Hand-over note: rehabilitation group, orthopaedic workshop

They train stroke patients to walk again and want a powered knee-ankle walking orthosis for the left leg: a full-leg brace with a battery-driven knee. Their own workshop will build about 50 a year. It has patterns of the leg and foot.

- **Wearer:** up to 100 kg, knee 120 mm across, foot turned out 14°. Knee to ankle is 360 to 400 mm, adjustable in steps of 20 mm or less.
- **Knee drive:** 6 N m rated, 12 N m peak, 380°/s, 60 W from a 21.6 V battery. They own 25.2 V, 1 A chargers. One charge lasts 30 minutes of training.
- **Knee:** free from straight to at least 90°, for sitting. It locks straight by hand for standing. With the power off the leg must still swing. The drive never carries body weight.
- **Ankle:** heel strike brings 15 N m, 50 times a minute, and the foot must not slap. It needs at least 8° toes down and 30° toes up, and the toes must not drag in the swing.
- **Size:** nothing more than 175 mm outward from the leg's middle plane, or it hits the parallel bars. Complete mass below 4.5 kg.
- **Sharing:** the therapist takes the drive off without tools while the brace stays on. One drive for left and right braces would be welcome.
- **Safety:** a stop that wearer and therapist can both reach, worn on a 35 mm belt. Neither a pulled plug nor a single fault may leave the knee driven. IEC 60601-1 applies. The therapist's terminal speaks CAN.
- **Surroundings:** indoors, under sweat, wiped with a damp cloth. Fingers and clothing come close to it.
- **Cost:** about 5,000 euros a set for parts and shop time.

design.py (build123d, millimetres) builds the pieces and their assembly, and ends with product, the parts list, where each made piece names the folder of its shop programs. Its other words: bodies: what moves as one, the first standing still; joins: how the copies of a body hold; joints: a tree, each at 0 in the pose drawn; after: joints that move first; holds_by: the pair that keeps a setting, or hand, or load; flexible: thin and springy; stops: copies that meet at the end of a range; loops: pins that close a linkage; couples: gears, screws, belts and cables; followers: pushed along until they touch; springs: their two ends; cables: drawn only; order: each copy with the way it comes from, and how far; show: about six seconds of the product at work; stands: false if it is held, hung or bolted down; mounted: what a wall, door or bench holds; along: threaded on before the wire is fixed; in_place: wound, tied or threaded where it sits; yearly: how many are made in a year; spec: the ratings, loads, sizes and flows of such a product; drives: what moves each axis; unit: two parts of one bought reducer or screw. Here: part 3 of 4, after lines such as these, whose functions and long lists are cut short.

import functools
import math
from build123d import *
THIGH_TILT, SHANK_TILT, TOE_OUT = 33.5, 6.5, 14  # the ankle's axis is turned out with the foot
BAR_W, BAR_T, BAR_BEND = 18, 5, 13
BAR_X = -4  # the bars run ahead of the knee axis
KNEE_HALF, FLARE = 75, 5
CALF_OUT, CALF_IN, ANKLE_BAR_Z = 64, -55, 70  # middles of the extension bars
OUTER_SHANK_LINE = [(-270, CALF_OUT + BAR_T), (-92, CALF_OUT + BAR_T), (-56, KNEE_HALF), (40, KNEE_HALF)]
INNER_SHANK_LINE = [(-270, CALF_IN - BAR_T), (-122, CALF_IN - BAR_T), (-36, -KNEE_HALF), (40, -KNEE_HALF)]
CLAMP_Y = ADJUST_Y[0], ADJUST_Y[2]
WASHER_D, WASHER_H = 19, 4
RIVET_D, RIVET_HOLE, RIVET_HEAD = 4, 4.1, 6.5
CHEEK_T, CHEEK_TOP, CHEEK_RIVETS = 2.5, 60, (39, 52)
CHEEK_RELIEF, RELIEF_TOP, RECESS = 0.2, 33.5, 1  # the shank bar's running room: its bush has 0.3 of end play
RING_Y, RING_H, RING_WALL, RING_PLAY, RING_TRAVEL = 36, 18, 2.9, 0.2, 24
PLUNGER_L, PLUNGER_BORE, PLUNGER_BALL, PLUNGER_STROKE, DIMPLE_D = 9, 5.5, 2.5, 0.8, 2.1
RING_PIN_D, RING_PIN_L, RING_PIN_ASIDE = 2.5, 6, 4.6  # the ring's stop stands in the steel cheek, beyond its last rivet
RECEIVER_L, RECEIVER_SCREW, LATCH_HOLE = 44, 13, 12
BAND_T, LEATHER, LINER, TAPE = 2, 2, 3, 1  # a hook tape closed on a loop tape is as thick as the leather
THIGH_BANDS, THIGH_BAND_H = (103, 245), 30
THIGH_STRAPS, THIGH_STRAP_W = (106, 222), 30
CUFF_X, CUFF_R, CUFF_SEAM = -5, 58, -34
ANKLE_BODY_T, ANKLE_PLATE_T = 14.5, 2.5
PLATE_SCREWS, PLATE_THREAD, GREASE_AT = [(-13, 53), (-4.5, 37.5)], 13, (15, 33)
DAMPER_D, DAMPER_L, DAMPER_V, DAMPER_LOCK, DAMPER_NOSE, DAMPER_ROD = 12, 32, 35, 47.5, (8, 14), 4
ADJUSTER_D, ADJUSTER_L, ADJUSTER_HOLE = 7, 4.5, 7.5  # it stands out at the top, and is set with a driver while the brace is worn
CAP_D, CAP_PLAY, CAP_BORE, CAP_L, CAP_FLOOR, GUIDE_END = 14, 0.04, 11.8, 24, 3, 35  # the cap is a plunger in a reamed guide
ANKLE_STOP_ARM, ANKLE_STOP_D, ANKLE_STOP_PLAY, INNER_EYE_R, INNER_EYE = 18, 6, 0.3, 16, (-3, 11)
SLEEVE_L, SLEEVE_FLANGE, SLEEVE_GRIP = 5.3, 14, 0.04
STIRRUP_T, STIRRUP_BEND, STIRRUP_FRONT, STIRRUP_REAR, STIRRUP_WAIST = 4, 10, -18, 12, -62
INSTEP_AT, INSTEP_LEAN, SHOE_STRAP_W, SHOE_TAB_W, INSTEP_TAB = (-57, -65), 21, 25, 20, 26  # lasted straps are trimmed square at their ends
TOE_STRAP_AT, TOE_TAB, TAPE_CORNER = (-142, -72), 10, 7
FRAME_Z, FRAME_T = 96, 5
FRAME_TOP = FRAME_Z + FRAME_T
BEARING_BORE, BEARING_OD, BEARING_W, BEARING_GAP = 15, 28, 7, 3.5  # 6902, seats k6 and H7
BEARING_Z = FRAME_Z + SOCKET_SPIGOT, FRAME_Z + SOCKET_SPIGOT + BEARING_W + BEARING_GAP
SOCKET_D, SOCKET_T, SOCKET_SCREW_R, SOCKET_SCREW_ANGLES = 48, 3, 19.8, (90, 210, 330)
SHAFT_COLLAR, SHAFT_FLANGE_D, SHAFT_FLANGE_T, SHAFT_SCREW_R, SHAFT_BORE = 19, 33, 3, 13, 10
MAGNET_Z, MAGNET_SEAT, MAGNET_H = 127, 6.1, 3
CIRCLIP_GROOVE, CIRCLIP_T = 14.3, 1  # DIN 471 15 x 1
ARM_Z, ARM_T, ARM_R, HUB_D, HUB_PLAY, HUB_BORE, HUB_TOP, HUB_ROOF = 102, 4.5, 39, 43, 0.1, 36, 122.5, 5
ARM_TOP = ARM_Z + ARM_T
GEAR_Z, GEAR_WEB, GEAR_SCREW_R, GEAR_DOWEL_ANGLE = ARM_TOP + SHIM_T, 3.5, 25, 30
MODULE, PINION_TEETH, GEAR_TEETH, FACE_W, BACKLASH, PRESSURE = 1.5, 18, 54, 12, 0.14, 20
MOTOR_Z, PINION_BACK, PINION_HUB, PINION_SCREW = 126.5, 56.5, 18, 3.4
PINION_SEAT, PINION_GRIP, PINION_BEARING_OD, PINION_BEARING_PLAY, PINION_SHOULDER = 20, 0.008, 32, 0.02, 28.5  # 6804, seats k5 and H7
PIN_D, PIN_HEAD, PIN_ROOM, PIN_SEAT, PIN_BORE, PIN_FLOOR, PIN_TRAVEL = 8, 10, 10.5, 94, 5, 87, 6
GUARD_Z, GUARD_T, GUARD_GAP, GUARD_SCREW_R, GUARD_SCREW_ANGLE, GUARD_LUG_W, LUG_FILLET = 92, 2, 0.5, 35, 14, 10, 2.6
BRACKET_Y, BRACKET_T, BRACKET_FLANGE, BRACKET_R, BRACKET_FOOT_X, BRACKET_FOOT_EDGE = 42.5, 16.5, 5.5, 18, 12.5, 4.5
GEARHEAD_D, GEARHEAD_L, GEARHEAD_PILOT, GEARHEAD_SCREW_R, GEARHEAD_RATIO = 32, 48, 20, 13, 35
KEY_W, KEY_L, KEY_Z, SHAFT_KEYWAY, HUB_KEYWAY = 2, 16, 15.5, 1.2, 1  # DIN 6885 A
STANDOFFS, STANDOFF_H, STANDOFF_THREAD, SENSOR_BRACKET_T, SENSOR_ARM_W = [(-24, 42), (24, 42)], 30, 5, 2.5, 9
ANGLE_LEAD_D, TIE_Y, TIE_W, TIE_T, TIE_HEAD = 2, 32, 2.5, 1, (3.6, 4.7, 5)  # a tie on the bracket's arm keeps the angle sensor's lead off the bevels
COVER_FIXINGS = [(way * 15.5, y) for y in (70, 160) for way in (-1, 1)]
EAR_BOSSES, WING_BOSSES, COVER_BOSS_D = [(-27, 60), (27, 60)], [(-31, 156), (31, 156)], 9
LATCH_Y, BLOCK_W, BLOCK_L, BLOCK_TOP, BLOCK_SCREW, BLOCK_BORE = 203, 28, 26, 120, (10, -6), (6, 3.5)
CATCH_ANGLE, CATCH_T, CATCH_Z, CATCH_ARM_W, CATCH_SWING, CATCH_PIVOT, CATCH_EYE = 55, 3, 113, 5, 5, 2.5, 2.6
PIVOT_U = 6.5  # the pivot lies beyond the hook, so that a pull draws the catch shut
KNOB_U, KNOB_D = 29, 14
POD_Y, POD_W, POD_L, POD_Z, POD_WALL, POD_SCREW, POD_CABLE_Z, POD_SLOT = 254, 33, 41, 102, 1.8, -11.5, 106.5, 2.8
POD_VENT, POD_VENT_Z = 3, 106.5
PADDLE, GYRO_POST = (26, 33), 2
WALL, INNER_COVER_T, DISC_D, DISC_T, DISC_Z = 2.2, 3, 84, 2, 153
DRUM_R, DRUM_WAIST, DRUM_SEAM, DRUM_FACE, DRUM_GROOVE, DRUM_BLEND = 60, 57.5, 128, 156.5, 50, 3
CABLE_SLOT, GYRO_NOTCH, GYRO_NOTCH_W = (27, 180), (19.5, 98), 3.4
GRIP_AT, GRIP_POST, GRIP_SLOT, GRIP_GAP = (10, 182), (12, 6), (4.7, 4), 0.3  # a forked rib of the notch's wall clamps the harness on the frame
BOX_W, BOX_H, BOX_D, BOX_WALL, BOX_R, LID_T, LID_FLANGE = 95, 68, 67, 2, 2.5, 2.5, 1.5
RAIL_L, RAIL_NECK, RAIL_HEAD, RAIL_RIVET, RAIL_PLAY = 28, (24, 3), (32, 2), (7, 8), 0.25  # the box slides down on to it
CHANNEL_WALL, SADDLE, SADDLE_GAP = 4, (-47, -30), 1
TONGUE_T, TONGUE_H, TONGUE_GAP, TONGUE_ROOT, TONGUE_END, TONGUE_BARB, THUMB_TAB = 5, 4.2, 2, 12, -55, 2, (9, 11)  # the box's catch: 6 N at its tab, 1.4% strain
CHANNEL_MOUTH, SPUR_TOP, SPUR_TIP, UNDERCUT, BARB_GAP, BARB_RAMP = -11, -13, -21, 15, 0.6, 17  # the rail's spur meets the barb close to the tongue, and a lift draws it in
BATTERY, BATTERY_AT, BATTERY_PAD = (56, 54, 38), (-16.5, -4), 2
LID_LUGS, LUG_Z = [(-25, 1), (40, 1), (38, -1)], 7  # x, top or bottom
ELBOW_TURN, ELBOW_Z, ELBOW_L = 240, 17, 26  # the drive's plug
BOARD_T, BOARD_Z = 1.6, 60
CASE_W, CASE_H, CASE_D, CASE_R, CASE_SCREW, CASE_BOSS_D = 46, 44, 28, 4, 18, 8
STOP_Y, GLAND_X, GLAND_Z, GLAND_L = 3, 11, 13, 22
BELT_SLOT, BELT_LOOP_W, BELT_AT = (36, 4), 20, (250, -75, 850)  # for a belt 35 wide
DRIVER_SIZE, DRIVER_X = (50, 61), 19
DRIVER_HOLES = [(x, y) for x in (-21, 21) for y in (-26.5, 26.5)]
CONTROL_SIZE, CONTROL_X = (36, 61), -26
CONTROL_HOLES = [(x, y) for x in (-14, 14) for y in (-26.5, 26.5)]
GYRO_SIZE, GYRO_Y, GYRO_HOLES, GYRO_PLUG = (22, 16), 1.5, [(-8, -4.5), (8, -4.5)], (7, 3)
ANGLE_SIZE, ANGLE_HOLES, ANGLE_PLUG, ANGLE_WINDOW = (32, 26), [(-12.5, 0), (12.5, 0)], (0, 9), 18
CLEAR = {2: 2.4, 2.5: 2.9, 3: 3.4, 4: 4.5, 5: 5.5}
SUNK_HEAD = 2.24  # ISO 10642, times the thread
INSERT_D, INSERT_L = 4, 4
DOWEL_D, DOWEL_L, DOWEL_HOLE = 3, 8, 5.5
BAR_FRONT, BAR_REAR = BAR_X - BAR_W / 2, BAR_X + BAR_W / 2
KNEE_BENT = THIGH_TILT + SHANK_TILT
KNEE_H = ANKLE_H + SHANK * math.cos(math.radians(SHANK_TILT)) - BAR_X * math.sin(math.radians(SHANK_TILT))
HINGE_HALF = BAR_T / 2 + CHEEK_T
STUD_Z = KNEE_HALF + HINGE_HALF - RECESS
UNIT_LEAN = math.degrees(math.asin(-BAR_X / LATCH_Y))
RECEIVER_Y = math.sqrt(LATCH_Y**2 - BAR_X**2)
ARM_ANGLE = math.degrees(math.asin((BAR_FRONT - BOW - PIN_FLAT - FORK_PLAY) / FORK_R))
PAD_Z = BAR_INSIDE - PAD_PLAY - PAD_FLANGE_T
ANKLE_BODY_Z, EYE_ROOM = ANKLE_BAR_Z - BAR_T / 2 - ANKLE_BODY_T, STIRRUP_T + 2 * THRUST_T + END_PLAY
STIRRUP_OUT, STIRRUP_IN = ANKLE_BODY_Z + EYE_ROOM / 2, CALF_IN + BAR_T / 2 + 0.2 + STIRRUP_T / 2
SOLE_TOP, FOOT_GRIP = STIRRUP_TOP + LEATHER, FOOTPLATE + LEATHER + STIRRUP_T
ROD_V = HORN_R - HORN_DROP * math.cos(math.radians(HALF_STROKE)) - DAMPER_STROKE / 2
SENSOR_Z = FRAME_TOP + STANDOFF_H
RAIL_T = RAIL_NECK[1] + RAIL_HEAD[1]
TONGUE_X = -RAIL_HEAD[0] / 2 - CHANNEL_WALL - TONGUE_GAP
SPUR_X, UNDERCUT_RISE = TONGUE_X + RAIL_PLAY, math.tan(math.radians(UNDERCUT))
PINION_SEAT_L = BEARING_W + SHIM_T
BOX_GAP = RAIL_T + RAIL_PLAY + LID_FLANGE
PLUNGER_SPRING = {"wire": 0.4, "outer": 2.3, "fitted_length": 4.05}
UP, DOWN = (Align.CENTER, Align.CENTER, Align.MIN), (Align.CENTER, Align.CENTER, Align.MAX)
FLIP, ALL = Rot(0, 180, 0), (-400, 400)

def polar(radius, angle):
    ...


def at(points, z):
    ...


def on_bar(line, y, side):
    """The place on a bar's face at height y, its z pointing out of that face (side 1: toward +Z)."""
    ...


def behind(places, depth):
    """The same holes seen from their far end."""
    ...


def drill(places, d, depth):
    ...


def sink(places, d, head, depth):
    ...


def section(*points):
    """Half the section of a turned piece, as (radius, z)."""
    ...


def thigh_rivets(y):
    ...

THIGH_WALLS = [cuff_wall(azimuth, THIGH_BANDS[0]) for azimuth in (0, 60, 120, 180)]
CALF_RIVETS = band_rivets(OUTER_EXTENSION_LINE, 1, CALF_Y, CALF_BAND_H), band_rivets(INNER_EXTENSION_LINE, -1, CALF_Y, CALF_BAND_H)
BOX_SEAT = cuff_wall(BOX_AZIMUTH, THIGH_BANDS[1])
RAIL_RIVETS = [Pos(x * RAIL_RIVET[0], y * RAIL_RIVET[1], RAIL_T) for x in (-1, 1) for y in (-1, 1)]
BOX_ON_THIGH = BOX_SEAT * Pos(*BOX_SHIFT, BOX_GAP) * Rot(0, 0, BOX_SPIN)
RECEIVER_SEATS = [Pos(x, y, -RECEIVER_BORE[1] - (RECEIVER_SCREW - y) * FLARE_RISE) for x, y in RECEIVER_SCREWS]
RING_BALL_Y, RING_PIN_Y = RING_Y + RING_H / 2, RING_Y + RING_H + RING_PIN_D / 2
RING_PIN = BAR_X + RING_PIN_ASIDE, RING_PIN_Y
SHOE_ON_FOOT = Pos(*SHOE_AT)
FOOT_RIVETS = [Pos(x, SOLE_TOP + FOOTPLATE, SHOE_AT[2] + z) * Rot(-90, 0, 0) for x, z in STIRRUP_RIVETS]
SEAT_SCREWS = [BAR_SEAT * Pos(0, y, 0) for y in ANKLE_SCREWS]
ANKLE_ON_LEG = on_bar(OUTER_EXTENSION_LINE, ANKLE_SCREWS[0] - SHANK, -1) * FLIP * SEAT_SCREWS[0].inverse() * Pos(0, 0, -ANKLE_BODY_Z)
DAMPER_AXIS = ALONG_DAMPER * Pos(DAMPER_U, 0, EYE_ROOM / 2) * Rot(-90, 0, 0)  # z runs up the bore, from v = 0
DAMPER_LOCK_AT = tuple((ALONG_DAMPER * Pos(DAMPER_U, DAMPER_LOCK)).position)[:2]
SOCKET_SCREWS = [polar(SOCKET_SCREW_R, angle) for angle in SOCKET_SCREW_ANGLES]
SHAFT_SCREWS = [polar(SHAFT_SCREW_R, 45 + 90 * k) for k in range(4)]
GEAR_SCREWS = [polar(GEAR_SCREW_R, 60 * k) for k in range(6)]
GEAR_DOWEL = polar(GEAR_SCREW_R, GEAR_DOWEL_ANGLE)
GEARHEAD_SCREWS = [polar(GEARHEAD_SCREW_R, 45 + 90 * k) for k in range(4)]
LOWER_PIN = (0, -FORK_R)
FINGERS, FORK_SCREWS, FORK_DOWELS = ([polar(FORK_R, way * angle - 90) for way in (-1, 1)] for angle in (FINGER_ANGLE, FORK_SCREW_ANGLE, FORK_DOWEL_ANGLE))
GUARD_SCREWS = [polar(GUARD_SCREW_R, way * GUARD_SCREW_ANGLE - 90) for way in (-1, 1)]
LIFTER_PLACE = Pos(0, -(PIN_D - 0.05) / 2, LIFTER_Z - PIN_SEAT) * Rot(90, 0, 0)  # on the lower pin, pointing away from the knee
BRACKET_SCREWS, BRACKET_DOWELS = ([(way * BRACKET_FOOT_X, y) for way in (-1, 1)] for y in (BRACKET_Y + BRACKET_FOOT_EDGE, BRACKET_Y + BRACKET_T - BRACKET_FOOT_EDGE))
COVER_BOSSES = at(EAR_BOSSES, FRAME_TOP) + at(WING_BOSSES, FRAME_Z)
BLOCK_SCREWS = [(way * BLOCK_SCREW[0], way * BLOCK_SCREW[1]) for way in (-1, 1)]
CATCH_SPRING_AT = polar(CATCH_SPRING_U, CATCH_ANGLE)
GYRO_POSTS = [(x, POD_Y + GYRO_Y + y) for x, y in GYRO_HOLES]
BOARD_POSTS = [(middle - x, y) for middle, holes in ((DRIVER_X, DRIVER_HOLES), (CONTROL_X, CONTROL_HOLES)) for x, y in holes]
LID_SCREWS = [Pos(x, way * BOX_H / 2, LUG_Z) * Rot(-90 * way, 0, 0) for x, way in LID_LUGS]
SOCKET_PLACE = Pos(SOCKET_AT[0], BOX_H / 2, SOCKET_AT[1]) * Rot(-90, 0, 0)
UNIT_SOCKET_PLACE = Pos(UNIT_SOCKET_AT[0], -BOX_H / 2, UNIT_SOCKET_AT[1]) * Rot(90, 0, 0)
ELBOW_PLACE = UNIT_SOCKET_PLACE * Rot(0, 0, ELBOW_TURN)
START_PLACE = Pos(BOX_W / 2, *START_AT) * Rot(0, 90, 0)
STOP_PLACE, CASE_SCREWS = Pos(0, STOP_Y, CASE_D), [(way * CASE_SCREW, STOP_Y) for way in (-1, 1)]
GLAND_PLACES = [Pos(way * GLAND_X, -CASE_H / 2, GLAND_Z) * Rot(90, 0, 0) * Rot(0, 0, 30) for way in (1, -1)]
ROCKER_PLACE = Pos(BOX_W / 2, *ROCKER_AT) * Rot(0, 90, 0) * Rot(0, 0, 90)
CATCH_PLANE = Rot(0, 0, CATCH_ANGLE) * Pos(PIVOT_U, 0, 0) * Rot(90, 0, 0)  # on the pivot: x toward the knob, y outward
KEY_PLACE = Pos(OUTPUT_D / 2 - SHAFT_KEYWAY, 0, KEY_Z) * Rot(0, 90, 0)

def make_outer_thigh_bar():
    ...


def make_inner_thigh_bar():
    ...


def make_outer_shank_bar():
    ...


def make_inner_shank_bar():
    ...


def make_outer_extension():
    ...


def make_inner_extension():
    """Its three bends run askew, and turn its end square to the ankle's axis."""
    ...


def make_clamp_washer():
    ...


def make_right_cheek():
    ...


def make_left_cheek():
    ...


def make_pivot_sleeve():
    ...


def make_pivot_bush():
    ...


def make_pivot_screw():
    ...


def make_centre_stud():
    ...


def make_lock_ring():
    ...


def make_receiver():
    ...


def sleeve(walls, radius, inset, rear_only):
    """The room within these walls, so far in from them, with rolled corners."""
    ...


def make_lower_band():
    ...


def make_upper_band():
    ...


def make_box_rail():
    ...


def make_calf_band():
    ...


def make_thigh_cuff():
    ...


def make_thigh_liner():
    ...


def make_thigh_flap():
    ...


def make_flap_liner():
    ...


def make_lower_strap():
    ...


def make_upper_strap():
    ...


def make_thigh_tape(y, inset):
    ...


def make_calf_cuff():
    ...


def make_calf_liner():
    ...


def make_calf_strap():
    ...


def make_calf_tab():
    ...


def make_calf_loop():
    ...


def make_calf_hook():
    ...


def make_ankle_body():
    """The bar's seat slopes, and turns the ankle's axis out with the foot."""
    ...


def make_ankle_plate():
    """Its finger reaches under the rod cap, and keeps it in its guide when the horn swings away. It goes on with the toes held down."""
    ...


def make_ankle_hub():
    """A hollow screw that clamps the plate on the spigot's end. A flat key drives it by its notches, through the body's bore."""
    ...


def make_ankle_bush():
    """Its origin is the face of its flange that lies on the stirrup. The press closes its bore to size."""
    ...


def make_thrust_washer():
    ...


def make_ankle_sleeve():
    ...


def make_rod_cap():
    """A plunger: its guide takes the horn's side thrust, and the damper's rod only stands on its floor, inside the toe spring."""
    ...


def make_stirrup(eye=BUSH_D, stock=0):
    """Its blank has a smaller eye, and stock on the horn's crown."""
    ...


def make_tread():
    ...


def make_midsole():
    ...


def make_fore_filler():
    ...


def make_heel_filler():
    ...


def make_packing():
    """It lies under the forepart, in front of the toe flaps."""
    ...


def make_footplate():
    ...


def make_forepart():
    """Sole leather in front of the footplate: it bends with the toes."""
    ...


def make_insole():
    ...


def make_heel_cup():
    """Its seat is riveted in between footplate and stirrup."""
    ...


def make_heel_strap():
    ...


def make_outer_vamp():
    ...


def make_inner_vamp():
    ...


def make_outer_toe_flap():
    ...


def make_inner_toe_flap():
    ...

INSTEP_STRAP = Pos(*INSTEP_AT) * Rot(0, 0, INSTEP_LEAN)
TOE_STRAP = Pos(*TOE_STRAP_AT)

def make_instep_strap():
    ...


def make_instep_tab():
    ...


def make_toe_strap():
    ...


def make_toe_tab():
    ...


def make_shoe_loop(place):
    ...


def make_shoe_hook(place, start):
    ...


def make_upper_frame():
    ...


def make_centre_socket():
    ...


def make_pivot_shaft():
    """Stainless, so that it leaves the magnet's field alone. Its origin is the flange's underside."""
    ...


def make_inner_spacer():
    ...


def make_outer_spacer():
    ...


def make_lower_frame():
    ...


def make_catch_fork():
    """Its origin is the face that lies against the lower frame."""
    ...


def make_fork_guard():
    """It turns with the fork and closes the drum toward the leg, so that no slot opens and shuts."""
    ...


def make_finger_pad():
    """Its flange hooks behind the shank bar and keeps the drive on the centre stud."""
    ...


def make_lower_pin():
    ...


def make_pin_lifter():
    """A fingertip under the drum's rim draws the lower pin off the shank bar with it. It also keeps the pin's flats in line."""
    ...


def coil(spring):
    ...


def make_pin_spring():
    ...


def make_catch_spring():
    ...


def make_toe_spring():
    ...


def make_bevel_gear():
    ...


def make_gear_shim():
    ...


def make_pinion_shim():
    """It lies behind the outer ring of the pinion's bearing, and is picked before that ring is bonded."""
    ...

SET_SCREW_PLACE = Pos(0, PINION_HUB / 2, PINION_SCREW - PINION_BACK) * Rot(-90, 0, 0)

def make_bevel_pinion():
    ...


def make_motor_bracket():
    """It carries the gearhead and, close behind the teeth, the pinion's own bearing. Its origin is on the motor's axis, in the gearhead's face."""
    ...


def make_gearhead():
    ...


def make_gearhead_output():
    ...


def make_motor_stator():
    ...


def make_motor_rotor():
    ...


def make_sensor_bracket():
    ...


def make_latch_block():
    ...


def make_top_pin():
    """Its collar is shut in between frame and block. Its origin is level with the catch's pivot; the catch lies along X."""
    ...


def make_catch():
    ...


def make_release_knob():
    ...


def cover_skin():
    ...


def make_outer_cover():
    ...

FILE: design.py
def make_inner_cover():
    with BuildPart() as cover:
        extrude(cover_skin().faces().filter_by(GeomType.PLANE).sort_by(Axis.Z)[0], INNER_COVER_T)
        with BuildSketch(Plane.XY.offset(FRAME_Z)):
            Circle(DRUM_R + GUARD_GAP)  # the fork's guard closes the drum
            with Locations((0, LATCH_Y)):
                SlotOverall(RECEIVER_L + 3, BAR_W + 3, rotation=90)
            with Locations(CABLE_SLOT):
                SlotOverall(17, 9)
        extrude(amount=-INNER_COVER_T, mode=Mode.SUBTRACT)
        drill(at(COVER_FIXINGS + WING_BOSSES + EAR_BOSSES, FRAME_Z), CLEAR[3], INNER_COVER_T)
    return cover.part


def make_face_disc():
    with BuildPart() as disc:
        Cylinder(DISC_D / 2, DISC_T, align=UP)
    return disc.part


def egg(wall):
    with BuildSketch() as half:
        Ellipse(POD_W / 2 - wall, POD_L / 2 - wall)
        split(bisect_by=Plane.YZ)
    return half.sketch


def make_gyro_pod():
    with BuildPart() as room:
        revolve(egg(POD_WALL), Axis.Y)
        with Locations((0, POD_SCREW, FRAME_TOP - POD_Z)):
            Cylinder(4, 20, align=UP, mode=Mode.SUBTRACT)
        with BuildSketch(Plane.XY.offset(FRAME_TOP - POD_Z)):  # the frame's paddle and its neck
            RectangleRounded(PADDLE[0] + 0.6, PADDLE[1] + 0.6, PADDLE[0] / 2 - 0.2)
            Rectangle(BAR_W + 1.6, 30, align=(Align.CENTER, Align.MAX))
        extrude(amount=-10)
    with BuildPart() as pod:
        revolve(egg(0), Axis.Y)
        split(bisect_by=Plane.XY.offset(FRAME_Z - POD_Z), keep=Keep.TOP)
        add(room.part, mode=Mode.SUBTRACT)
        drill([Pos(0, POD_SCREW, FRAME_TOP - POD_Z)], INSERT_D, INSERT_L + 2)
        with BuildSketch(Plane.YZ):  # grips the cable; open to the rim, so that the pod lifts off it
            with Locations((GYRO_Y + GYRO_PLUG[1], POD_CABLE_Z - POD_Z - POD_W / 2)):
                SlotCenterToCenter(POD_W, POD_SLOT, rotation=90)
        extrude(amount=POD_W, mode=Mode.SUBTRACT)
        drill([Pos(0, POD_L / 2, POD_VENT_Z - POD_Z) * Rot(-90, 0, 0)], POD_VENT, 3 * POD_WALL)
    return pod.part


def make_box():
    with BuildPart() as box:
        Box(BOX_W, BOX_H, BOX_D, align=UP)
        fillet(box.edges().filter_by(lambda e: e.center().Z > 1), BOX_R)
        Box(BOX_W - 2 * BOX_WALL, BOX_H - 2 * BOX_WALL, BOX_D - BOX_WALL, align=UP, mode=Mode.SUBTRACT)
        with Locations(*at(BOARD_POSTS, BOARD_Z)):
            Cylinder(3.75, BOX_D - BOX_WALL - BOARD_Z, align=UP)
        drill(at(BOARD_POSTS, BOARD_Z), INSERT_D, INSERT_L + 1.2)
        drill(LID_SCREWS, CLEAR[3], BOX_WALL)
        drill([SOCKET_PLACE, UNIT_SOCKET_PLACE], 16.2, BOX_WALL)  # two M16 panel sockets
        drill([START_PLACE], 12.2, BOX_WALL)  # 12 mm push button
        with Locations(ROCKER_PLACE):
            Box(19.2, 12.9, 2 * BOX_WALL, mode=Mode.SUBTRACT)
    return box.part


def box_clip():
    """The lid's back as seen from the rail: a T-channel that is shut at the top, a saddle, and a tongue whose barb hooks under the rail's spur."""
    side, end, mouth, near, far = RAIL_HEAD[0] / 2 + CHANNEL_WALL, RAIL_L / 2, CHANNEL_MOUTH, TONGUE_X, TONGUE_X - TONGUE_T
    reach, hanging = RAIL_PLAY + TONGUE_BARB, (Align.CENTER, Align.MAX, Align.MIN)
    tip = SPUR_TIP - BARB_GAP + TONGUE_BARB * UNDERCUT_RISE
    barb = [(near, tip - 2 - reach / math.tan(math.radians(BARB_RAMP))), (near + reach, tip - 2), (near + reach, tip), (near, tip - reach * UNDERCUT_RISE)]
    with BuildPart() as clip:
        with BuildSketch(Plane.XY.offset(BOX_GAP)):  # a knock on the box ends on the band
            with Locations((sum(SADDLE) / 2, 0)):
                RectangleRounded(SADDLE[1] - SADDLE[0], THIGH_BAND_H - 6, 4)
        extrude(amount=-20)
        add(BOX_SEAT.inverse() * sleeve(THIGH_WALLS, CUFF_R, -SADDLE_GAP, True), mode=Mode.SUBTRACT)
        with BuildSketch(Plane.XY.offset(RAIL_PLAY)):
            Polygon((-side, mouth), (side, mouth), (side, end + CHANNEL_WALL), (far, end + CHANNEL_WALL), (far, TONGUE_ROOT), (-side, TONGUE_ROOT), align=None)
        extrude(amount=BOX_GAP - RAIL_PLAY)
        with Locations((0, end, 0)):
            Box(RAIL_NECK[0] + 2 * RAIL_PLAY, RAIL_L, RAIL_T, align=hanging, mode=Mode.SUBTRACT)
        with BuildSketch(Plane.XY.offset(RAIL_PLAY)):
            Polygon((far, TONGUE_ROOT), (far, TONGUE_END), (near, TONGUE_END), *barb, (near, TONGUE_ROOT), align=None)
        extrude(amount=TONGUE_H)
        with Locations((0, end, RAIL_NECK[1] - RAIL_PLAY)):
            Box(RAIL_HEAD[0] + 2 * RAIL_PLAY, 2 * RAIL_L, RAIL_HEAD[1] + 2 * RAIL_PLAY, align=hanging, mode=Mode.SUBTRACT)
        with Locations((near, TONGUE_END, RAIL_PLAY)):  # stands out under the box
            Box(TONGUE_T, *THUMB_TAB, align=(Align.MAX, Align.MIN, Align.MIN))
    return clip.part


def make_box_lid():
    """It is the box's back, its clip and the battery's cradle."""
    inside_w, inside_h = BOX_W - 2 * BOX_WALL - 0.6, BOX_H - 2 * BOX_WALL - 0.4
    with BuildPart() as lid:
        with BuildSketch():
            RectangleRounded(BOX_W, BOX_H, BOX_R)
        extrude(amount=-LID_FLANGE)
        Box(inside_w, inside_h, LID_T, align=UP)
        add(BOX_ON_THIGH.inverse() * BOX_SEAT * box_clip())
        for x, way in LID_LUGS:
            with Locations((x, way * (inside_h / 2 - 3.2), 0)):
                Box(9, 6.4, LUG_Z + 4.5, align=UP)
        with Locations((BATTERY_AT[0] + BATTERY[0] / 2 + 1.3, -10, 0)):
            Box(2, 36, 14, align=UP)
        with Locations((BATTERY_AT[0] + 10, BATTERY_AT[1] + BATTERY[1] / 2 + 1.3, 0)):
            Box(26, 2, 14, align=UP)
        drill([place * Pos(0, 0, -BOX_WALL) for place in LID_SCREWS], INSERT_D, INSERT_L + 1.6)
    return lid.part


def make_stop_case():
    with BuildPart() as case:
        Box(CASE_W, CASE_H, CASE_D, align=UP)
        fillet(case.edges().filter_by(lambda e: e.center().Z > 1), CASE_R)
        with BuildSketch():
            RectangleRounded(CASE_W - 2 * BOX_WALL, CASE_H - 2 * BOX_WALL, CASE_R - BOX_WALL)
            with Locations(*CASE_SCREWS):
                Circle(CASE_BOSS_D / 2, mode=Mode.SUBTRACT)
        extrude(amount=CASE_D - BOX_WALL, mode=Mode.SUBTRACT)
        drill(at(CASE_SCREWS, 0), INSERT_D, INSERT_L + 3)
        drill([STOP_PLACE], 16.2, BOX_WALL)  # 16 mm stop button
        drill(GLAND_PLACES, 12.2, BOX_WALL)  # M12 glands
    return case.part

def make_stop_lid():
    """The belt runs through its loop."""
    with BuildPart() as lid:
        with BuildSketch():
            RectangleRounded(CASE_W, CASE_H, CASE_R)
        extrude(amount=-LID_T)
        with BuildSketch(Plane.YZ):
            with Locations((0, -LID_T - BELT_SLOT[1] / 2)):
                RectangleRounded(CASE_H, BELT_SLOT[1] + 2 * LID_T, LID_T)
                RectangleRounded(*BELT_SLOT, 1, mode=Mode.SUBTRACT)
        extrude(amount=BELT_LOOP_W / 2, both=True)
        sink(behind(at(CASE_SCREWS, 0), LID_T), CLEAR[3], SUNK_HEAD * 3, LID_T)
    return lid.part


def make_battery_pad():
    with BuildPart() as pad:
        Box(BATTERY[0], BATTERY[1], BATTERY_PAD, align=UP)
        fillet(pad.edges().filter_by(Axis.Z), 3)
    return pad.part


# ---------------------------------------------------------------- Boards

def bare_board(size, holes, d):
    with BuildSketch() as outline:
        RectangleRounded(*size, 2)
        with Locations(*holes):
            Circle(d / 2, mode=Mode.SUBTRACT)
    return outline.sketch


def make_driver_board():
    with BuildPart() as board:
        extrude(bare_board(DRIVER_SIZE, DRIVER_HOLES, 3.2), BOARD_T)
    return board.part


def make_control_board():
    with BuildPart() as board:
        extrude(bare_board(CONTROL_SIZE, CONTROL_HOLES, 3.2), BOARD_T)
    return board.part


def make_gyro_board():
    with BuildPart() as board:
        extrude(bare_board(GYRO_SIZE, GYRO_HOLES, 2.2), BOARD_T)
    return board.part


def make_angle_board():
    with BuildPart() as board:
        extrude(bare_board(ANGLE_SIZE, ANGLE_HOLES, 2.7), BOARD_T)
    return board.part


# ---------------------------------------------------------------- Bought parts

def shank_and_socket(d, length, top, key):
    with Locations((0, 0, -length)):
        Cylinder(d / 2, length, align=UP)
    with BuildSketch(Plane.XY.offset(top)) as socket:
        RegularPolygon(key / 2, 6, major_radius=False)
    extrude(socket.sketch, -0.4 * d, mode=Mode.SUBTRACT)


def make_cap_screw(d, length):
    with BuildPart() as screw:
        Cylinder((1.5 * d + 1) / 2, d, align=UP)
        chamfer(screw.edges().group_by(Axis.Z)[-1], 0.08 * d)
        shank_and_socket(d, length, d, {3: 2.5, 4: 3}[d])
    return screw.part


def make_button_screw(d, length):
    with BuildPart() as screw:
        Cylinder(0.95 * d, 0.55 * d, align=UP)
        fillet(screw.edges().group_by(Axis.Z)[-1], 0.48 * d)
        shank_and_socket(d, length, 0.55 * d, {3: 2, 4: 2.5, 5: 3}[d])
    return screw.part


def make_countersunk_screw(d, length):
    with BuildPart() as screw:
        Cone(d / 2, SUNK_HEAD * d / 2, (SUNK_HEAD - 1) * d / 2, align=DOWN)
        shank_and_socket(d, length, 0, {3: 2, 4: 2.5, 5: 3}[d])
    return screw.part


def make_pan_screw(d, length):
    with BuildPart() as screw:
        Cylinder({2: 2, 2.5: 2.5, 3: 2.8}[d], 0.8 * d, align=UP)
        fillet(screw.edges().group_by(Axis.Z)[-1], 0.4 * d)
        Cylinder(d / 2, length, align=DOWN)
        with Locations((0, 0, 0.8 * d)):
            for turn in (0, 90):
                Box(d, 0.25 * d, 0.8 * d, rotation=(0, 0, turn), mode=Mode.SUBTRACT)
    return screw.part


def make_set_screw(d, length):
    with BuildPart() as screw:
        shank_and_socket(d, length, 0, d / 2)
        chamfer(screw.edges().group_by(Axis.Z)[0], 0.11 * d)
    return screw.part


def make_dowel(d, length):
    with BuildPart() as dowel:
        Cylinder(d / 2, length, align=UP)
        chamfer(dowel.edges().filter_by(GeomType.CIRCLE), 0.1 * d)
    return dowel.part


def make_key():
    with BuildPart() as key:
        with BuildSketch():
            SlotOverall(KEY_L, KEY_W)
        extrude(amount=KEY_W)
        chamfer(key.edges().group_by(Axis.Z)[-1], 0.2)
    return key.part


def make_rivet(grip):
    """As set, flush on both sides."""
    r, head = RIVET_D / 2, RIVET_HEAD / 2
    with BuildPart() as rivet:
        revolve(section((0, 0), (0, -grip), (head, -grip), (r, head - r - grip), (r, r - head), (head, 0)), Axis.Z)
    return rivet.part


def make_insert():
    with BuildPart() as insert:
        Cylinder(INSERT_D / 2, INSERT_L, align=DOWN)
        Hole(3 / 2)
    return insert.part


def make_bearing_ring(inside, outside, seat):
    with BuildPart() as ring:
        Cylinder(outside / 2, BEARING_W, align=UP)
        Hole(inside / 2)
        chamfer(ring.edges().filter_by(GeomType.CIRCLE).filter_by(lambda e: abs(2 * e.radius - seat) < 0.01), 0.3)
    return ring.part


def make_circlip():
    r = CIRCLIP_GROOVE / 2
    with BuildPart() as ring:
        with BuildSketch():
            with Locations((0, 0.44)):
                Circle(r + 1.76)
            with Locations((-3.35, -4.3), (3.35, -4.3)):
                Rectangle(3.4, 10, align=(Align.CENTER, Align.MAX))
            Circle(r + 3.6, mode=Mode.INTERSECT)
            Circle(r, mode=Mode.SUBTRACT)
            Rectangle(3.3, 20, align=(Align.CENTER, Align.MAX), mode=Mode.SUBTRACT)
            with Locations((-3.35, -8.4), (3.35, -8.4)):
                Circle(0.85, mode=Mode.SUBTRACT)
        extrude(amount=CIRCLIP_T)
    return ring.part


def make_magnet():
    with BuildPart() as magnet:
        Cylinder(3, MAGNET_H, align=UP)
        chamfer(magnet.edges().filter_by(GeomType.CIRCLE), 0.15)
    return magnet.part


def hexagon(across, z, height):
    with BuildSketch(Plane.XY.offset(z)) as outline:
        RegularPolygon(across / 2, 6, major_radius=False)
    extrude(outline.sketch, height)


def make_standoff():
    with BuildPart() as standoff:
        Cylinder(3.245, STANDOFF_H, align=UP)
        chamfer(standoff.edges().filter_by(GeomType.CIRCLE), 0.44)
        with BuildSketch():
            RegularPolygon(5.5 / 2, 6, major_radius=False, rotation=30)
        extrude(amount=STANDOFF_H, mode=Mode.INTERSECT)
        Cylinder(1.175, 0.75, align=DOWN)  # undercut
        with Locations((0, 0, -0.75)):
            Cylinder(3 / 2, STANDOFF_THREAD - 0.75, align=DOWN)
        chamfer(standoff.edges().group_by(Axis.Z)[0], 0.3)
        drill([Pos(0, 0, STANDOFF_H)], 3, STANDOFF_THREAD)
    return standoff.part


def make_cable_tie():
    """As drawn tight round the sensor bracket's arm and the lead at its edge, with its tail cut off."""
    with BuildPart() as tie:
        with BuildSketch(Plane.XZ) as bundle:
            with Locations((ANGLE_LEAD_D / 2, 0)):
                Rectangle(SENSOR_ARM_W + ANGLE_LEAD_D, SENSOR_BRACKET_T)
            fillet(bundle.vertices().group_by(Axis.X)[-1], ANGLE_LEAD_D / 2)
            inside = bundle.face()
            offset(amount=TIE_T)
            add(inside, mode=Mode.SUBTRACT)
        extrude(amount=TIE_W / 2, both=True)
        with Locations((0, 0, SENSOR_BRACKET_T / 2)):
            Box(*TIE_HEAD, align=UP)
    return tie.part


def make_board_spacer():
    with BuildPart() as spacer:
        Cylinder(4 / 2, GYRO_POST, align=UP)
        Hole(2.2 / 2)
    return spacer.part


def make_plunger_body():
    with BuildPart() as body:
        Cylinder(4 / 2, PLUNGER_L, align=DOWN)
        chamfer(body.edges().filter_by(GeomType.CIRCLE), 0.32)
        drill([Pos()], PLUNGER_BALL + 0.06, PLUNGER_BORE)
        with Locations((0, 0, -PLUNGER_L)):
            Box(5, 0.6, 1.4, mode=Mode.SUBTRACT)
    return body.part


def make_plunger_ball():
    with BuildPart() as ball:
        with Locations((0, 0, PLUNGER_STROKE - PLUNGER_BALL / 2)):
            Sphere(PLUNGER_BALL / 2)
    return ball.part


def make_plunger_spring():
    with BuildPart() as spring:
        coil(PLUNGER_SPRING)
    return spring.part


def make_damper_body():
    with BuildPart() as body:
        Cylinder((DAMPER_D - 0.1) / 2, DAMPER_L, align=UP)
        chamfer(body.edges().group_by(Axis.Z)[-1], 0.4)
        Cylinder(DAMPER_NOSE[0] / 2, DAMPER_NOSE[1], align=DOWN)
        Cylinder(ADJUSTER_D / 2, DAMPER_L + ADJUSTER_L, align=UP)
        with Locations((0, 0, DAMPER_L + ADJUSTER_L)):
            Box(ADJUSTER_D, 1.2, 1.5, align=DOWN, mode=Mode.SUBTRACT)
        drill([Pos(0, 0, -DAMPER_NOSE[1]) * FLIP], DAMPER_ROD + 0.06, DAMPER_L + 4)
    return body.part


def make_damper_rod():
    with BuildPart() as rod:
        Cylinder(DAMPER_ROD / 2, 40, align=UP)
        chamfer(rod.edges().group_by(Axis.Z)[0], 0.3)
    return rod.part


def make_battery():
    with BuildPart() as pack:
        Box(*BATTERY, align=UP)
        fillet(pack.edges().filter_by(Axis.Y), 6)
    return pack.part


def make_panel_nut(d, across):
    with BuildPart() as nut:
        hexagon(across, -BOX_WALL, -3)
        Hole(d / 2)
    return nut.part


def make_lead_socket():
    with BuildPart() as socket:
        Cylinder(10, 4, align=UP)
        chamfer(socket.edges().group_by(Axis.Z)[-1], 0.4)
        Cylinder(8, 15, align=DOWN)
        drill([Pos(0, 0, 4)], 12, 9)
        with Locations((0, 0, -15)):
            with Locations((0, 0), *[polar(2.75, 360 / 7 * k) for k in range(7)]):
                Cylinder(0.6, 4, align=DOWN)  # solder cups
    return socket.part


def make_lead_plug():
    with BuildPart() as plug:
        revolve(section((0, 0), (6, 0), (6, 8.5), (9, 8.5), (9, 35), (8, 35.5), (8, 37), (8.7, 37.5), (8.7, 47), (6, 52), (0, 52)), Axis.Z)
    return plug.part


def make_unit_socket():
    with BuildPart() as socket:
        Cylinder(10, 2.5, align=UP)
        chamfer(socket.edges().group_by(Axis.Z)[-1], 0.5)
        Cylinder(8, 13, align=DOWN)
        drill([Pos(0, 0, 2.5)], 12, 11)
        with Locations((0, 0, 2.5)):
            Box(6.9, 2.1, 11, align=(Align.MIN, Align.CENTER, Align.MAX), mode=Mode.SUBTRACT)  # keyway
        with Locations((0, 0, -13)):
            with PolarLocations(3.5, 3):
                Cylinder(0.9, 3, align=DOWN)  # solder cups of the phases
    return socket.part


def make_unit_plug():
    """Its sleeve frees the latches when it is pulled."""
    with BuildPart() as plug:
        revolve(section((0, -8.5), (5.97, -8.5), (5.97, 2.5), (7.5, 2.5), (7.5, 10), (6.5, 11), (6.5, ELBOW_Z + 5), (5, ELBOW_Z + 6.5), (0, ELBOW_Z + 6.5)), Axis.Z)
        with Locations((0, 0, 2.5)):
            Box(6.7, 2, 9, align=(Align.MIN, Align.CENTER, Align.MAX))  # key
        with Locations(Pos(0, 0, ELBOW_Z) * Rot(0, 90, 0)):
            Cone(5.5, 3.8, ELBOW_L, align=UP)
    return plug.part


def make_start_button():
    with BuildPart() as button:
        revolve(section((0, -18), (5, -18), (5, -12), (6, -12), (6, 0), (7, 0), (7, 0.7), (6.2, 1.5), (4.5, 1.5), (4.5, 1.8), (0, 1.8)), Axis.Z)
        with Locations((0, 0, -18)):
            with GridLocations(5, 0, 2, 1):
                Box(0.5, 2.2, 5, align=DOWN)  # solder tabs
    return button.part


def make_stop_button():
    with BuildPart() as button:
        revolve(section((0, -20), (7.5, -20), (7.5, -9), (8, -9), (8, 0), (10, 0), (10, 5), (6.5, 5), (6.5, 10), (12, 10), (12, 19), (0, 19)), Axis.Z)
        fillet(button.edges().group_by(Axis.Z)[-1], 6)
        with Locations((0, 0, -20)):
            with GridLocations(8 / 3, 0, 4, 1):
                Box(0.5, 2.8, 4, align=DOWN)  # solder tabs
    return button.part


def make_gland():
    with BuildPart() as gland:
        revolve(section((0, -8), (6, -8), (6, 5.5), (8.35, 5.5), (8.35, 16.5), (6, GLAND_L), (0, GLAND_L)), Axis.Z)
        hexagon(15, 0, 3.5)
        Hole(6 / 2)  # drawn tight on the lead
    return gland.part


def make_rocker_switch():
    with BuildPart() as switch:
        Box(21, 15, 2, align=UP)
        Box(19, 12.7, 11, align=DOWN)
        extrude(section((-8, 2), (8, 2), (8, 5), (0, 3.2), (-8, 3)), 5, both=True)
        with Locations((0, 0, -11)):
            with GridLocations(7, 0, 2, 1):
                Box(0.8, 4.8, 6.1, align=DOWN)
    return switch.part


# ---------------------------------------------------------------- Where the links stand

KNEE = Pos(0, 0, KNEE_H) * Rot(90, 0, 0)
THIGH = KNEE * Rot(0, 0, -THIGH_TILT)
LEG = KNEE * Rot(0, 0, SHANK_TILT)
ANKLE = LEG * ANKLE_ON_LEG
FOOT = ANKLE * Rot(0, 0, -SHANK_TILT)
SHOE = FOOT * SHOE_ON_FOOT
UNIT = THIGH * Rot(0, 0, UNIT_LEAN)
ARM = LEG * Rot(0, 0, ARM_ANGLE)
MOTOR_AXIS = UNIT * Pos(0, 0, MOTOR_Z) * Rot(90, 0, 0)  # z runs down the thigh, from the bevels' apex
MESH = Rot(0, 0, -(KNEE_BENT + ARM_ANGLE - UNIT_LEAN) * GEAR_TEETH / PINION_TEETH + 1.5 * 360 / PINION_TEETH)
GEARHEAD = MOTOR_AXIS * Pos(0, 0, -BRACKET_Y - BRACKET_T)
MOTOR = GEARHEAD * Pos(0, 0, -GEARHEAD_L)
LATCH = UNIT * Pos(0, LATCH_Y, 0)
CATCH = LATCH * Pos(0, 0, CATCH_Z) * CATCH_PLANE
BOX = THIGH * BOX_ON_THIGH
CASE = Pos(*BELT_AT) * Rot(90, 0, 0)
DRIVER, CONTROL = (BOX * Pos(x, 0, BOARD_Z) * FLIP for x in (DRIVER_X, CONTROL_X))
GYRO = UNIT * Pos(0, POD_Y + GYRO_Y, FRAME_TOP + GYRO_POST)
ANGLE = UNIT * Pos(0, 0, SENSOR_Z + SENSOR_BRACKET_T + BOARD_T) * FLIP
GRIP = UNIT * Pos(*GRIP_AT, FRAME_TOP + GRIP_SLOT[1] / 2)
TIE = UNIT * Pos(STANDOFFS[1][0], TIE_Y, SENSOR_Z + SENSOR_BRACKET_T / 2)
ANKLE_BODY = ANKLE * Pos(0, 0, ANKLE_BODY_Z)
DAMPER = ANKLE_BODY * DAMPER_AXIS
HINGES = [THIGH * Pos(0, 0, side * KNEE_HALF) for side in (1, -1)]
PLUNGERS = [hinge * Pos(BAR_REAR + RING_PLAY, RING_BALL_Y, 0) * Rot(0, -90, 0) for hinge in HINGES]
CLAMPS = [LEG * on_bar(line, y, side) for line, side in ((OUTER_SHANK_LINE, 1), (INNER_SHANK_LINE, -1)) for y in CLAMP_Y]
BAND_RIVETS = [THIGH * place for y in THIGH_BANDS for side in thigh_rivets(y) for place in side] + [LEG * place for side in CALF_RIVETS for place in side]
BAND_RIVETS += [THIGH * BOX_SEAT * place for place in RAIL_RIVETS]
INNER_ANKLE = ANKLE * Pos(0, 0, STIRRUP_IN - STIRRUP_T / 2) * FLIP

if __name__ == "__main__":
    right_cheek, left_cheek, pivot_sleeve, pivot_screw = make_right_cheek(), make_left_cheek(), make_pivot_sleeve(), make_pivot_screw()
    lock_ring, clamp_washer, finger_pad, insert = make_lock_ring(), make_clamp_washer(), make_finger_pad(), make_insert()
    inner_ring, outer_ring = make_bearing_ring(BEARING_BORE, 19.2, BEARING_BORE), make_bearing_ring(19.6, BEARING_OD, BEARING_OD)
    dowel, cover_screw, short_screw, board_screw = make_dowel(DOWEL_D, DOWEL_L), make_button_screw(3, 8), make_button_screw(3, 6), make_pan_screw(3, 6)
    gear_screw, sunk_screw, frame_screw, panel_nut = make_cap_screw(3, 8), make_countersunk_screw(3, 8), make_countersunk_screw(4, 12), make_panel_nut(16, 19)
    assembly = Compound(children=[
        THIGH * make_outer_thigh_bar(),  # Outer thigh bar-1
        THIGH * make_inner_thigh_bar(),  # Inner thigh bar-1
        *[hinge * Pos(0, 0, BAR_T / 2) * right_cheek for hinge in HINGES],  # Right cheek
        *[hinge * Pos(0, 0, -BAR_T / 2) * FLIP * left_cheek for hinge in HINGES],  # Left cheek
        *[hinge * Pos(BAR_X, y, HINGE_HALF) * make_rivet(2 * HINGE_HALF) for hinge in HINGES for y in CHEEK_RIVETS],  # Cheek rivet
        HINGES[0] * Pos(0, 0, RECESS - HINGE_HALF) * pivot_sleeve,  # Pivot sleeve-1
        HINGES[1] * FLIP * Pos(0, 0, RECESS - HINGE_HALF) * pivot_sleeve,  # Pivot sleeve-2
        THIGH * Pos(0, 0, STUD_Z) * make_centre_stud(),  # Centre stud-1
        THIGH * FLIP * Pos(0, 0, STUD_Z) * pivot_screw,  # Pivot screw-1
        *[hinge * Pos(BAR_X, RING_Y, 0) * Rot(-90, 0, 0) * lock_ring for hinge in HINGES],  # Lock ring
        *[place * make_plunger_body() for place in PLUNGERS],  # Plunger body
        *[place * make_plunger_ball() for place in PLUNGERS],  # Plunger ball
        *[place * Pos(0, 0, -PLUNGER_BORE) * make_plunger_spring() for place in PLUNGERS],  # Plunger spring
        *[hinge * Pos(*RING_PIN, z) * make_dowel(RING_PIN_D, RING_PIN_L) for hinge, z in zip(HINGES, (BAR_T / 2, -BAR_T / 2 - RING_PIN_L))],  # Ring stop
        THIGH * Pos(BAR_X, RECEIVER_Y, FRAME_Z) * make_receiver(),  # Receiver-1
        *[THIGH * Pos(BAR_X, RECEIVER_Y, FRAME_Z) * place * make_button_screw(4, 8) for place in RECEIVER_SEATS],  # Receiver screw
        THIGH * make_lower_band(),  # Lower band-1
        THIGH * make_upper_band(),  # Upper band-1
        THIGH * BOX_SEAT * make_box_rail(),  # Box rail-1
        *[place * make_rivet(BAR_T + BAND_T) for place in BAND_RIVETS],  # Band rivet
        THIGH * make_thigh_cuff(),  # Thigh cuff-1
        THIGH * make_thigh_liner(),  # Thigh liner-1
        THIGH * make_thigh_flap(),  # Thigh flap-1
        THIGH * make_flap_liner(),  # Flap liner-1
        THIGH * make_lower_strap(),  # Lower strap-1
        THIGH * make_upper_strap(),  # Upper strap-1
        THIGH * make_thigh_tape(THIGH_STRAPS[0], LEATHER + TAPE),  # Lower loop tape-1
        THIGH * make_thigh_tape(THIGH_STRAPS[0], LEATHER),  # Lower hook tape-1
        THIGH * make_thigh_tape(THIGH_STRAPS[1], LEATHER + TAPE),  # Upper loop tape-1
        THIGH * make_thigh_tape(THIGH_STRAPS[1], LEATHER),  # Upper hook tape-1
        LEG * make_outer_shank_bar(),  # Outer shank bar-1
        LEG * make_inner_shank_bar(),  # Inner shank bar-1
        *[place * make_pivot_bush() for place in (LEG * Pos(0, 0, KNEE_HALF), LEG * Pos(0, 0, -KNEE_HALF), ANKLE * Pos(0, 0, CALF_IN))],  # Pivot bush
        LEG * make_outer_extension(),  # Outer extension-1
        LEG * make_inner_extension(),  # Inner extension-1
        *[place * clamp_washer for place in CLAMPS],  # Clamp washer
        *[place * Pos(0, 0, WASHER_H) * make_countersunk_screw(5, 14) for place in CLAMPS],  # Clamp screw
        LEG * make_calf_band(),  # Calf band-1
        LEG * make_calf_cuff(),  # Calf cuff-1
        LEG * make_calf_liner(),  # Calf liner-1
        LEG * make_calf_strap(),  # Calf strap-1
        LEG * make_calf_tab(),  # Calf tab-1
        LEG * make_calf_loop(),  # Calf loop tape-1
        LEG * make_calf_hook(),  # Calf hook tape-1
        ANKLE_BODY * make_ankle_body(),  # Ankle body-1
        ANKLE_BODY * Pos(0, 0, -ANKLE_PLATE_T) * make_ankle_plate(),  # Ankle plate-1
        ANKLE_BODY * Pos(0, 0, -ANKLE_PLATE_T) * make_ankle_hub(),  # Ankle hub-1
        ANKLE * Pos(0, 0, STIRRUP_OUT + STIRRUP_T / 2) * FLIP * make_ankle_bush(),  # Ankle bush-1
        ANKLE_BODY * make_thrust_washer(),  # Thrust washer-1
        *[ANKLE_BODY * place * make_countersunk_screw(3, 14) for place in behind(at(PLATE_SCREWS, 0), ANKLE_PLATE_T)],  # Plate screw
        *[ANKLE_BODY * place * Pos(0, 0, BAR_T) * make_button_screw(5, 12) for place in SEAT_SCREWS],  # Ankle screw
        DAMPER * Pos(0, 0, DAMPER_V) * make_damper_body(),  # Damper body-1
        DAMPER * Pos(0, 0, ROD_V + CAP_FLOOR) * make_damper_rod(),  # Damper rod-1
        DAMPER * Pos(0, 0, ROD_V) * make_rod_cap(),  # Rod cap-1
        DAMPER * Pos(0, 0, ROD_V + CAP_FLOOR) * make_toe_spring(),  # Toe spring-1
        ANKLE_BODY * Pos(*DAMPER_LOCK_AT, (EYE_ROOM + DAMPER_D - 0.1) / 2 + 5) * make_set_screw(3, 5),  # Damper lock-1
        ANKLE_BODY * Pos(*GREASE_AT, ANKLE_BODY_T) * make_set_screw(3, 4),  # Grease screw-1
        INNER_ANKLE * Pos(0, ANKLE_STOP_ARM, BAR_T + 0.2 - 8) * make_dowel(ANKLE_STOP_D, 8),  # Ankle stop-1
        INNER_ANKLE * make_ankle_sleeve(),  # Ankle sleeve-1
        INNER_ANKLE * Pos(0, 0, SLEEVE_L) * pivot_screw,  # Pivot screw-2
        FOOT * make_stirrup(),  # Stirrup-1
        *[FOOT * place * make_rivet(FOOT_GRIP) for place in FOOT_RIVETS],  # Foot rivet
        SHOE * make_footplate(),  # Footplate-1
        SHOE * make_forepart(),  # Forepart-1
        SHOE * make_fore_filler(),  # Fore filler-1
        SHOE * make_heel_filler(),  # Heel filler-1
        SHOE * make_packing(),  # Packing-1
        SHOE * make_midsole(),  # Midsole-1
        SHOE * make_tread(),  # Tread-1
        SHOE * make_insole(),  # Insole-1
        SHOE * make_heel_cup(),  # Heel cup-1
        SHOE * make_heel_strap(),  # Heel strap-1
        SHOE * make_outer_vamp(),  # Outer vamp-1
        SHOE * make_inner_vamp(),  # Inner vamp-1
        SHOE * make_outer_toe_flap(),  # Outer toe flap-1
        SHOE * make_inner_toe_flap(),  # Inner toe flap-1
        SHOE * INSTEP_STRAP * make_instep_strap(),  # Instep strap-1
        SHOE * INSTEP_STRAP * make_instep_tab(),  # Instep tab-1
        SHOE * INSTEP_STRAP * make_shoe_loop(INSTEP_STRAP),  # Instep loop tape-1
        SHOE * INSTEP_STRAP * make_shoe_hook(INSTEP_STRAP, INSTEP_TAB),  # Instep hook tape-1
        SHOE * TOE_STRAP * make_toe_strap(),  # Toe strap-1
        SHOE * TOE_STRAP * make_toe_tab(),  # Toe tab-1
        SHOE * TOE_STRAP * make_shoe_loop(TOE_STRAP),  # Toe loop tape-1
        SHOE * TOE_STRAP * make_shoe_hook(TOE_STRAP, TOE_TAB),  # Toe hook tape-1
        UNIT * Pos(0, 0, FRAME_Z) * make_upper_frame(),  # Upper frame-1
        UNIT * Pos(0, 0, FRAME_Z) * make_centre_socket(),  # Centre socket-1
        *[UNIT * place * sunk_screw for place in behind(at(SOCKET_SCREWS, FRAME_Z), SOCKET_T) + behind([Pos(0, POD_Y + POD_SCREW, FRAME_Z)], 0)],  # Sunk screw
        *[UNIT * Pos(0, 0, z) * outer_ring for z in BEARING_Z],  # Bearing outer ring
        *[UNIT * Pos(0, 0, z) * inner_ring for z in BEARING_Z],  # Bearing inner ring
        ARM * Pos(0, 0, BEARING_Z[0] + BEARING_W) * make_inner_spacer(),  # Inner spacer-1
        UNIT * Pos(0, 0, BEARING_Z[0] + BEARING_W) * make_outer_spacer(),  # Outer spacer-1
        ARM * Pos(0, 0, HUB_TOP) * make_pivot_shaft(),  # Pivot shaft-1
        ARM * Pos(0, 0, BEARING_Z[0] - CIRCLIP_T) * make_circlip(),  # Circlip-1
        ARM * Pos(0, 0, MAGNET_Z) * make_magnet(),  # Magnet-1
        ARM * Pos(0, 0, ARM_Z) * make_lower_frame(),  # Lower frame-1
        ARM * Pos(0, 0, ARM_TOP) * make_gear_shim(),  # Gear shim-1
        ARM * Pos(0, 0, MOTOR_Z) * make_bevel_gear(),  # Bevel gear-1
        *[ARM * place * gear_screw for place in at(GEAR_SCREWS, GEAR_Z + GEAR_WEB) + at(SHAFT_SCREWS, HUB_TOP + SHAFT_FLANGE_T)],  # Hub screw
        *[place * dowel for place in [ARM * Pos(*GEAR_DOWEL, ARM_Z + 0.3), *[ARM * p for p in at(FORK_DOWELS, ARM_Z - DOWEL_L / 2)], *[UNIT * p for p in at(BRACKET_DOWELS, FRAME_TOP - DOWEL_L / 2)]]],  # Dowel
        ARM * Pos(0, 0, ARM_Z) * make_catch_fork(),  # Catch fork-1
        *[place * frame_screw for place in [*[ARM * p for p in at(FORK_SCREWS, ARM_TOP)], *[UNIT * p for p in behind(at(BRACKET_SCREWS, FRAME_Z), 0)]]],  # Frame screw
        *[ARM * place * finger_pad for place in at(FINGERS, PAD_Z)],  # Finger pad
        *[ARM * place * FLIP * make_countersunk_screw(4, 10) for place in at(FINGERS, PAD_Z)],  # Pad screw
        ARM * Pos(*LOWER_PIN, PIN_SEAT) * make_lower_pin(),  # Lower pin-1
        ARM * Pos(*LOWER_PIN, PIN_FLOOR) * make_pin_spring(),  # Pin spring-1
        ARM * Pos(*LOWER_PIN, PIN_SEAT) * LIFTER_PLACE * make_pin_lifter(),  # Pin lifter-1
        ARM * Pos(0, 0, GUARD_Z) * make_fork_guard(),  # Fork guard-1
        *[ARM * place * FLIP * cover_screw for place in at(GUARD_SCREWS, GUARD_Z)],  # Guard screw
        GEARHEAD * make_motor_bracket(),  # Motor bracket-1
        GEARHEAD * make_gearhead(),  # Gearhead-1
        GEARHEAD * MESH * make_gearhead_output(),  # Gearhead output-1
        MOTOR * make_motor_stator(),  # Motor stator-1
        MOTOR * make_motor_rotor(),  # Motor rotor-1
        *[GEARHEAD * place * make_cap_screw(3, 10) for place in at(GEARHEAD_SCREWS, BRACKET_FLANGE)],  # Gearhead screw
        MOTOR_AXIS * MESH * make_bevel_pinion(),  # Bevel pinion-1
        GEARHEAD * Pos(0, 0, BRACKET_T - BEARING_W) * make_bearing_ring(PINION_SEAT, 23.8, PINION_SEAT),  # Pinion bearing inner ring-1
        GEARHEAD * Pos(0, 0, BRACKET_T - BEARING_W) * make_bearing_ring(24.2, PINION_BEARING_OD, PINION_BEARING_OD),  # Pinion bearing outer ring-1
        GEARHEAD * Pos(0, 0, BRACKET_T - PINION_SEAT_L) * make_pinion_shim(),  # Pinion shim-1
        GEARHEAD * MESH * KEY_PLACE * make_key(),  # Pinion key-1

        MOTOR_AXIS * MESH * SET_SCREW_PLACE * make_set_screw(4, 5),  # Pinion screw-1
        *[UNIT * place * make_standoff() for place in at(STANDOFFS, FRAME_TOP)],  # Standoff
        UNIT * Pos(0, 0, SENSOR_Z) * make_sensor_bracket(),  # Sensor bracket-1
        ANGLE * make_angle_board(),  # Angle board-1
        *[ANGLE * place * FLIP * make_pan_screw(2.5, 4) for place in at(ANGLE_HOLES, 0)],  # Angle board screw
        TIE * make_cable_tie(),  # Cable tie-1
        LATCH * Pos(0, 0, FRAME_TOP) * make_latch_block(),  # Latch block-1
        *[LATCH * place * make_cap_screw(3, 20) for place in at(BLOCK_SCREWS, BLOCK_TOP - BLOCK_BORE[1])],  # Block screw
        LATCH * Pos(0, 0, CATCH_Z) * Rot(0, 0, CATCH_ANGLE) * make_top_pin(),  # Top pin-1
        CATCH * make_catch(),  # Catch-1
        CATCH * Pos(0, 0, -10) * make_dowel(CATCH_PIVOT, 20),  # Catch pivot-1
        CATCH * Pos(KNOB_U - PIVOT_U, 0, 0) * make_release_knob(),  # Release knob-1
        LATCH * Pos(*CATCH_SPRING_AT, FRAME_TOP) * make_catch_spring(),  # Catch spring-1
        *[UNIT * place * make_board_spacer() for place in at(GYRO_POSTS, FRAME_TOP)],  # Board spacer
        GYRO * make_gyro_board(),  # Gyro board-1
        *[GYRO * place * make_pan_screw(2, 8) for place in at(GYRO_HOLES, BOARD_T)],  # Gyro board screw
        UNIT * Pos(0, POD_Y, POD_Z) * make_gyro_pod(),  # Gyro pod-1
        UNIT * make_outer_cover(),  # Outer cover-1
        UNIT * make_inner_cover(),  # Inner cover-1
        UNIT * Pos(0, 0, DISC_Z) * make_face_disc(),  # Face disc-1
        *[place * insert for place in [*[UNIT * p * FLIP for p in COVER_BOSSES + [Pos(0, POD_Y + POD_SCREW, FRAME_TOP)]], *[BOX * p * FLIP for p in at(BOARD_POSTS, BOARD_Z)], *[BOX * p * Pos(0, 0, -BOX_WALL - 0.2) for p in LID_SCREWS], *[CASE * p * FLIP for p in at(CASE_SCREWS, 0)]]],  # Insert
        *[UNIT * place * cover_screw for place in behind(at(COVER_FIXINGS + WING_BOSSES, FRAME_Z), INNER_COVER_T)],  # Cover screw
        *[UNIT * place * make_button_screw(3, 12) for place in behind(at(EAR_BOSSES, FRAME_Z), INNER_COVER_T)],  # Ear screw
        *[UNIT * place * short_screw for place in at(STANDOFFS, SENSOR_Z + SENSOR_BRACKET_T)],  # Standoff screw
        *[BOX * place * short_screw for place in LID_SCREWS],  # Lid screw
        BOX * make_box(),  # Box-1
        BOX * make_box_lid(),  # Box lid-1
        BOX * Pos(*BATTERY_AT, LID_T) * make_battery_pad(),  # Battery pad-1
        BOX * Pos(*BATTERY_AT, LID_T + BATTERY_PAD) * make_battery(),  # Battery-1
        DRIVER * make_driver_board(),  # Driver board-1
        CONTROL * make_control_board(),  # Control board-1
        *[BOX * place * FLIP * board_screw for place in at(BOARD_POSTS, BOARD_Z - BOARD_T)],  # Board screw
        BOX * SOCKET_PLACE * make_lead_socket(),  # Lead socket-1
        BOX * SOCKET_PLACE * Pos(0, 0, -4.5) * make_lead_plug(),  # Lead plug-1
        *[place * Rot(0, 0, 30) * panel_nut for place in (BOX * SOCKET_PLACE, CASE * STOP_PLACE, BOX * UNIT_SOCKET_PLACE)],  # Panel nut
        BOX * ELBOW_PLACE * make_unit_socket(),  # Drive socket-1
        BOX * ELBOW_PLACE * make_unit_plug(),  # Drive plug-1
        BOX * START_PLACE * make_start_button(),  # Start button-1
        BOX * START_PLACE * make_panel_nut(12, 14),  # Button nut-1
        BOX * ROCKER_PLACE * make_rocker_switch(),  # Power switch-1
        CASE * make_stop_case(),  # Stop case-1
        CASE * make_stop_lid(),  # Stop lid-1
        CASE * STOP_PLACE * make_stop_button(),  # Stop button-1
        *[CASE * place * sunk_screw for place in behind(at(CASE_SCREWS, 0), LID_T)],  # Case screw
        *[CASE * place * make_gland() for place in GLAND_PLACES],  # Gland
        *[CASE * place * make_panel_nut(12, 15) for place in GLAND_PLACES],  # Gland nut
    ])


# ---------------------------------------------------------------- Product

X, Y, Z = (1, 0, 0), (0, 1, 0), (0, 0, 1)
NX, NY, NZ = (-1, 0, 0), (0, -1, 0), (0, 0, -1)
ALU, SHEET_ALU, STAINLESS, FREE_STAINLESS = "aluminium 6061-T6", "aluminium 5052-H32", "stainless steel 304", "stainless steel 303"
BAR_GREY, CHAMPAGNE, BLUE, BLACK_HIDE, GREY_HIDE = "#55544f anodised aluminium", "#b0a87e paint", "#1c2f9a anodised aluminium", "#1d1d1e leather", "#3c3b38 leather"
GREY_LEAD = "#85888a plastic"
GEAR_MOTOR = "brushless motor 30 x 52, 18 V 60 W, 7500 rpm, Hall sensors, with 32 mm planetary gearbox 35:1"
OIL_DAMPER = "miniature oil damper 12 x 46, stroke 10, 8 J a stroke, 300 J a minute, spring return, adjustable at its rear end"
PLUNGER = "stainless spring plunger with ball, M4 x 9, slotted, 4 to 9 N"
LEAD_SOCKET = "circular connector M12 A, 8 pins, panel, front mount, 30 V, 2 A"
STOP_BUTTON = "emergency stop button 16 mm, 24 mm head, twist release, 2 NC"
DRIVE_CONNECTOR = "keyed push-pull connector, plastic, 3 contacts of 10 A and 9 of 2 A, 60 V: panel socket M16 x 1.5 and elbow plug with cable clamp"
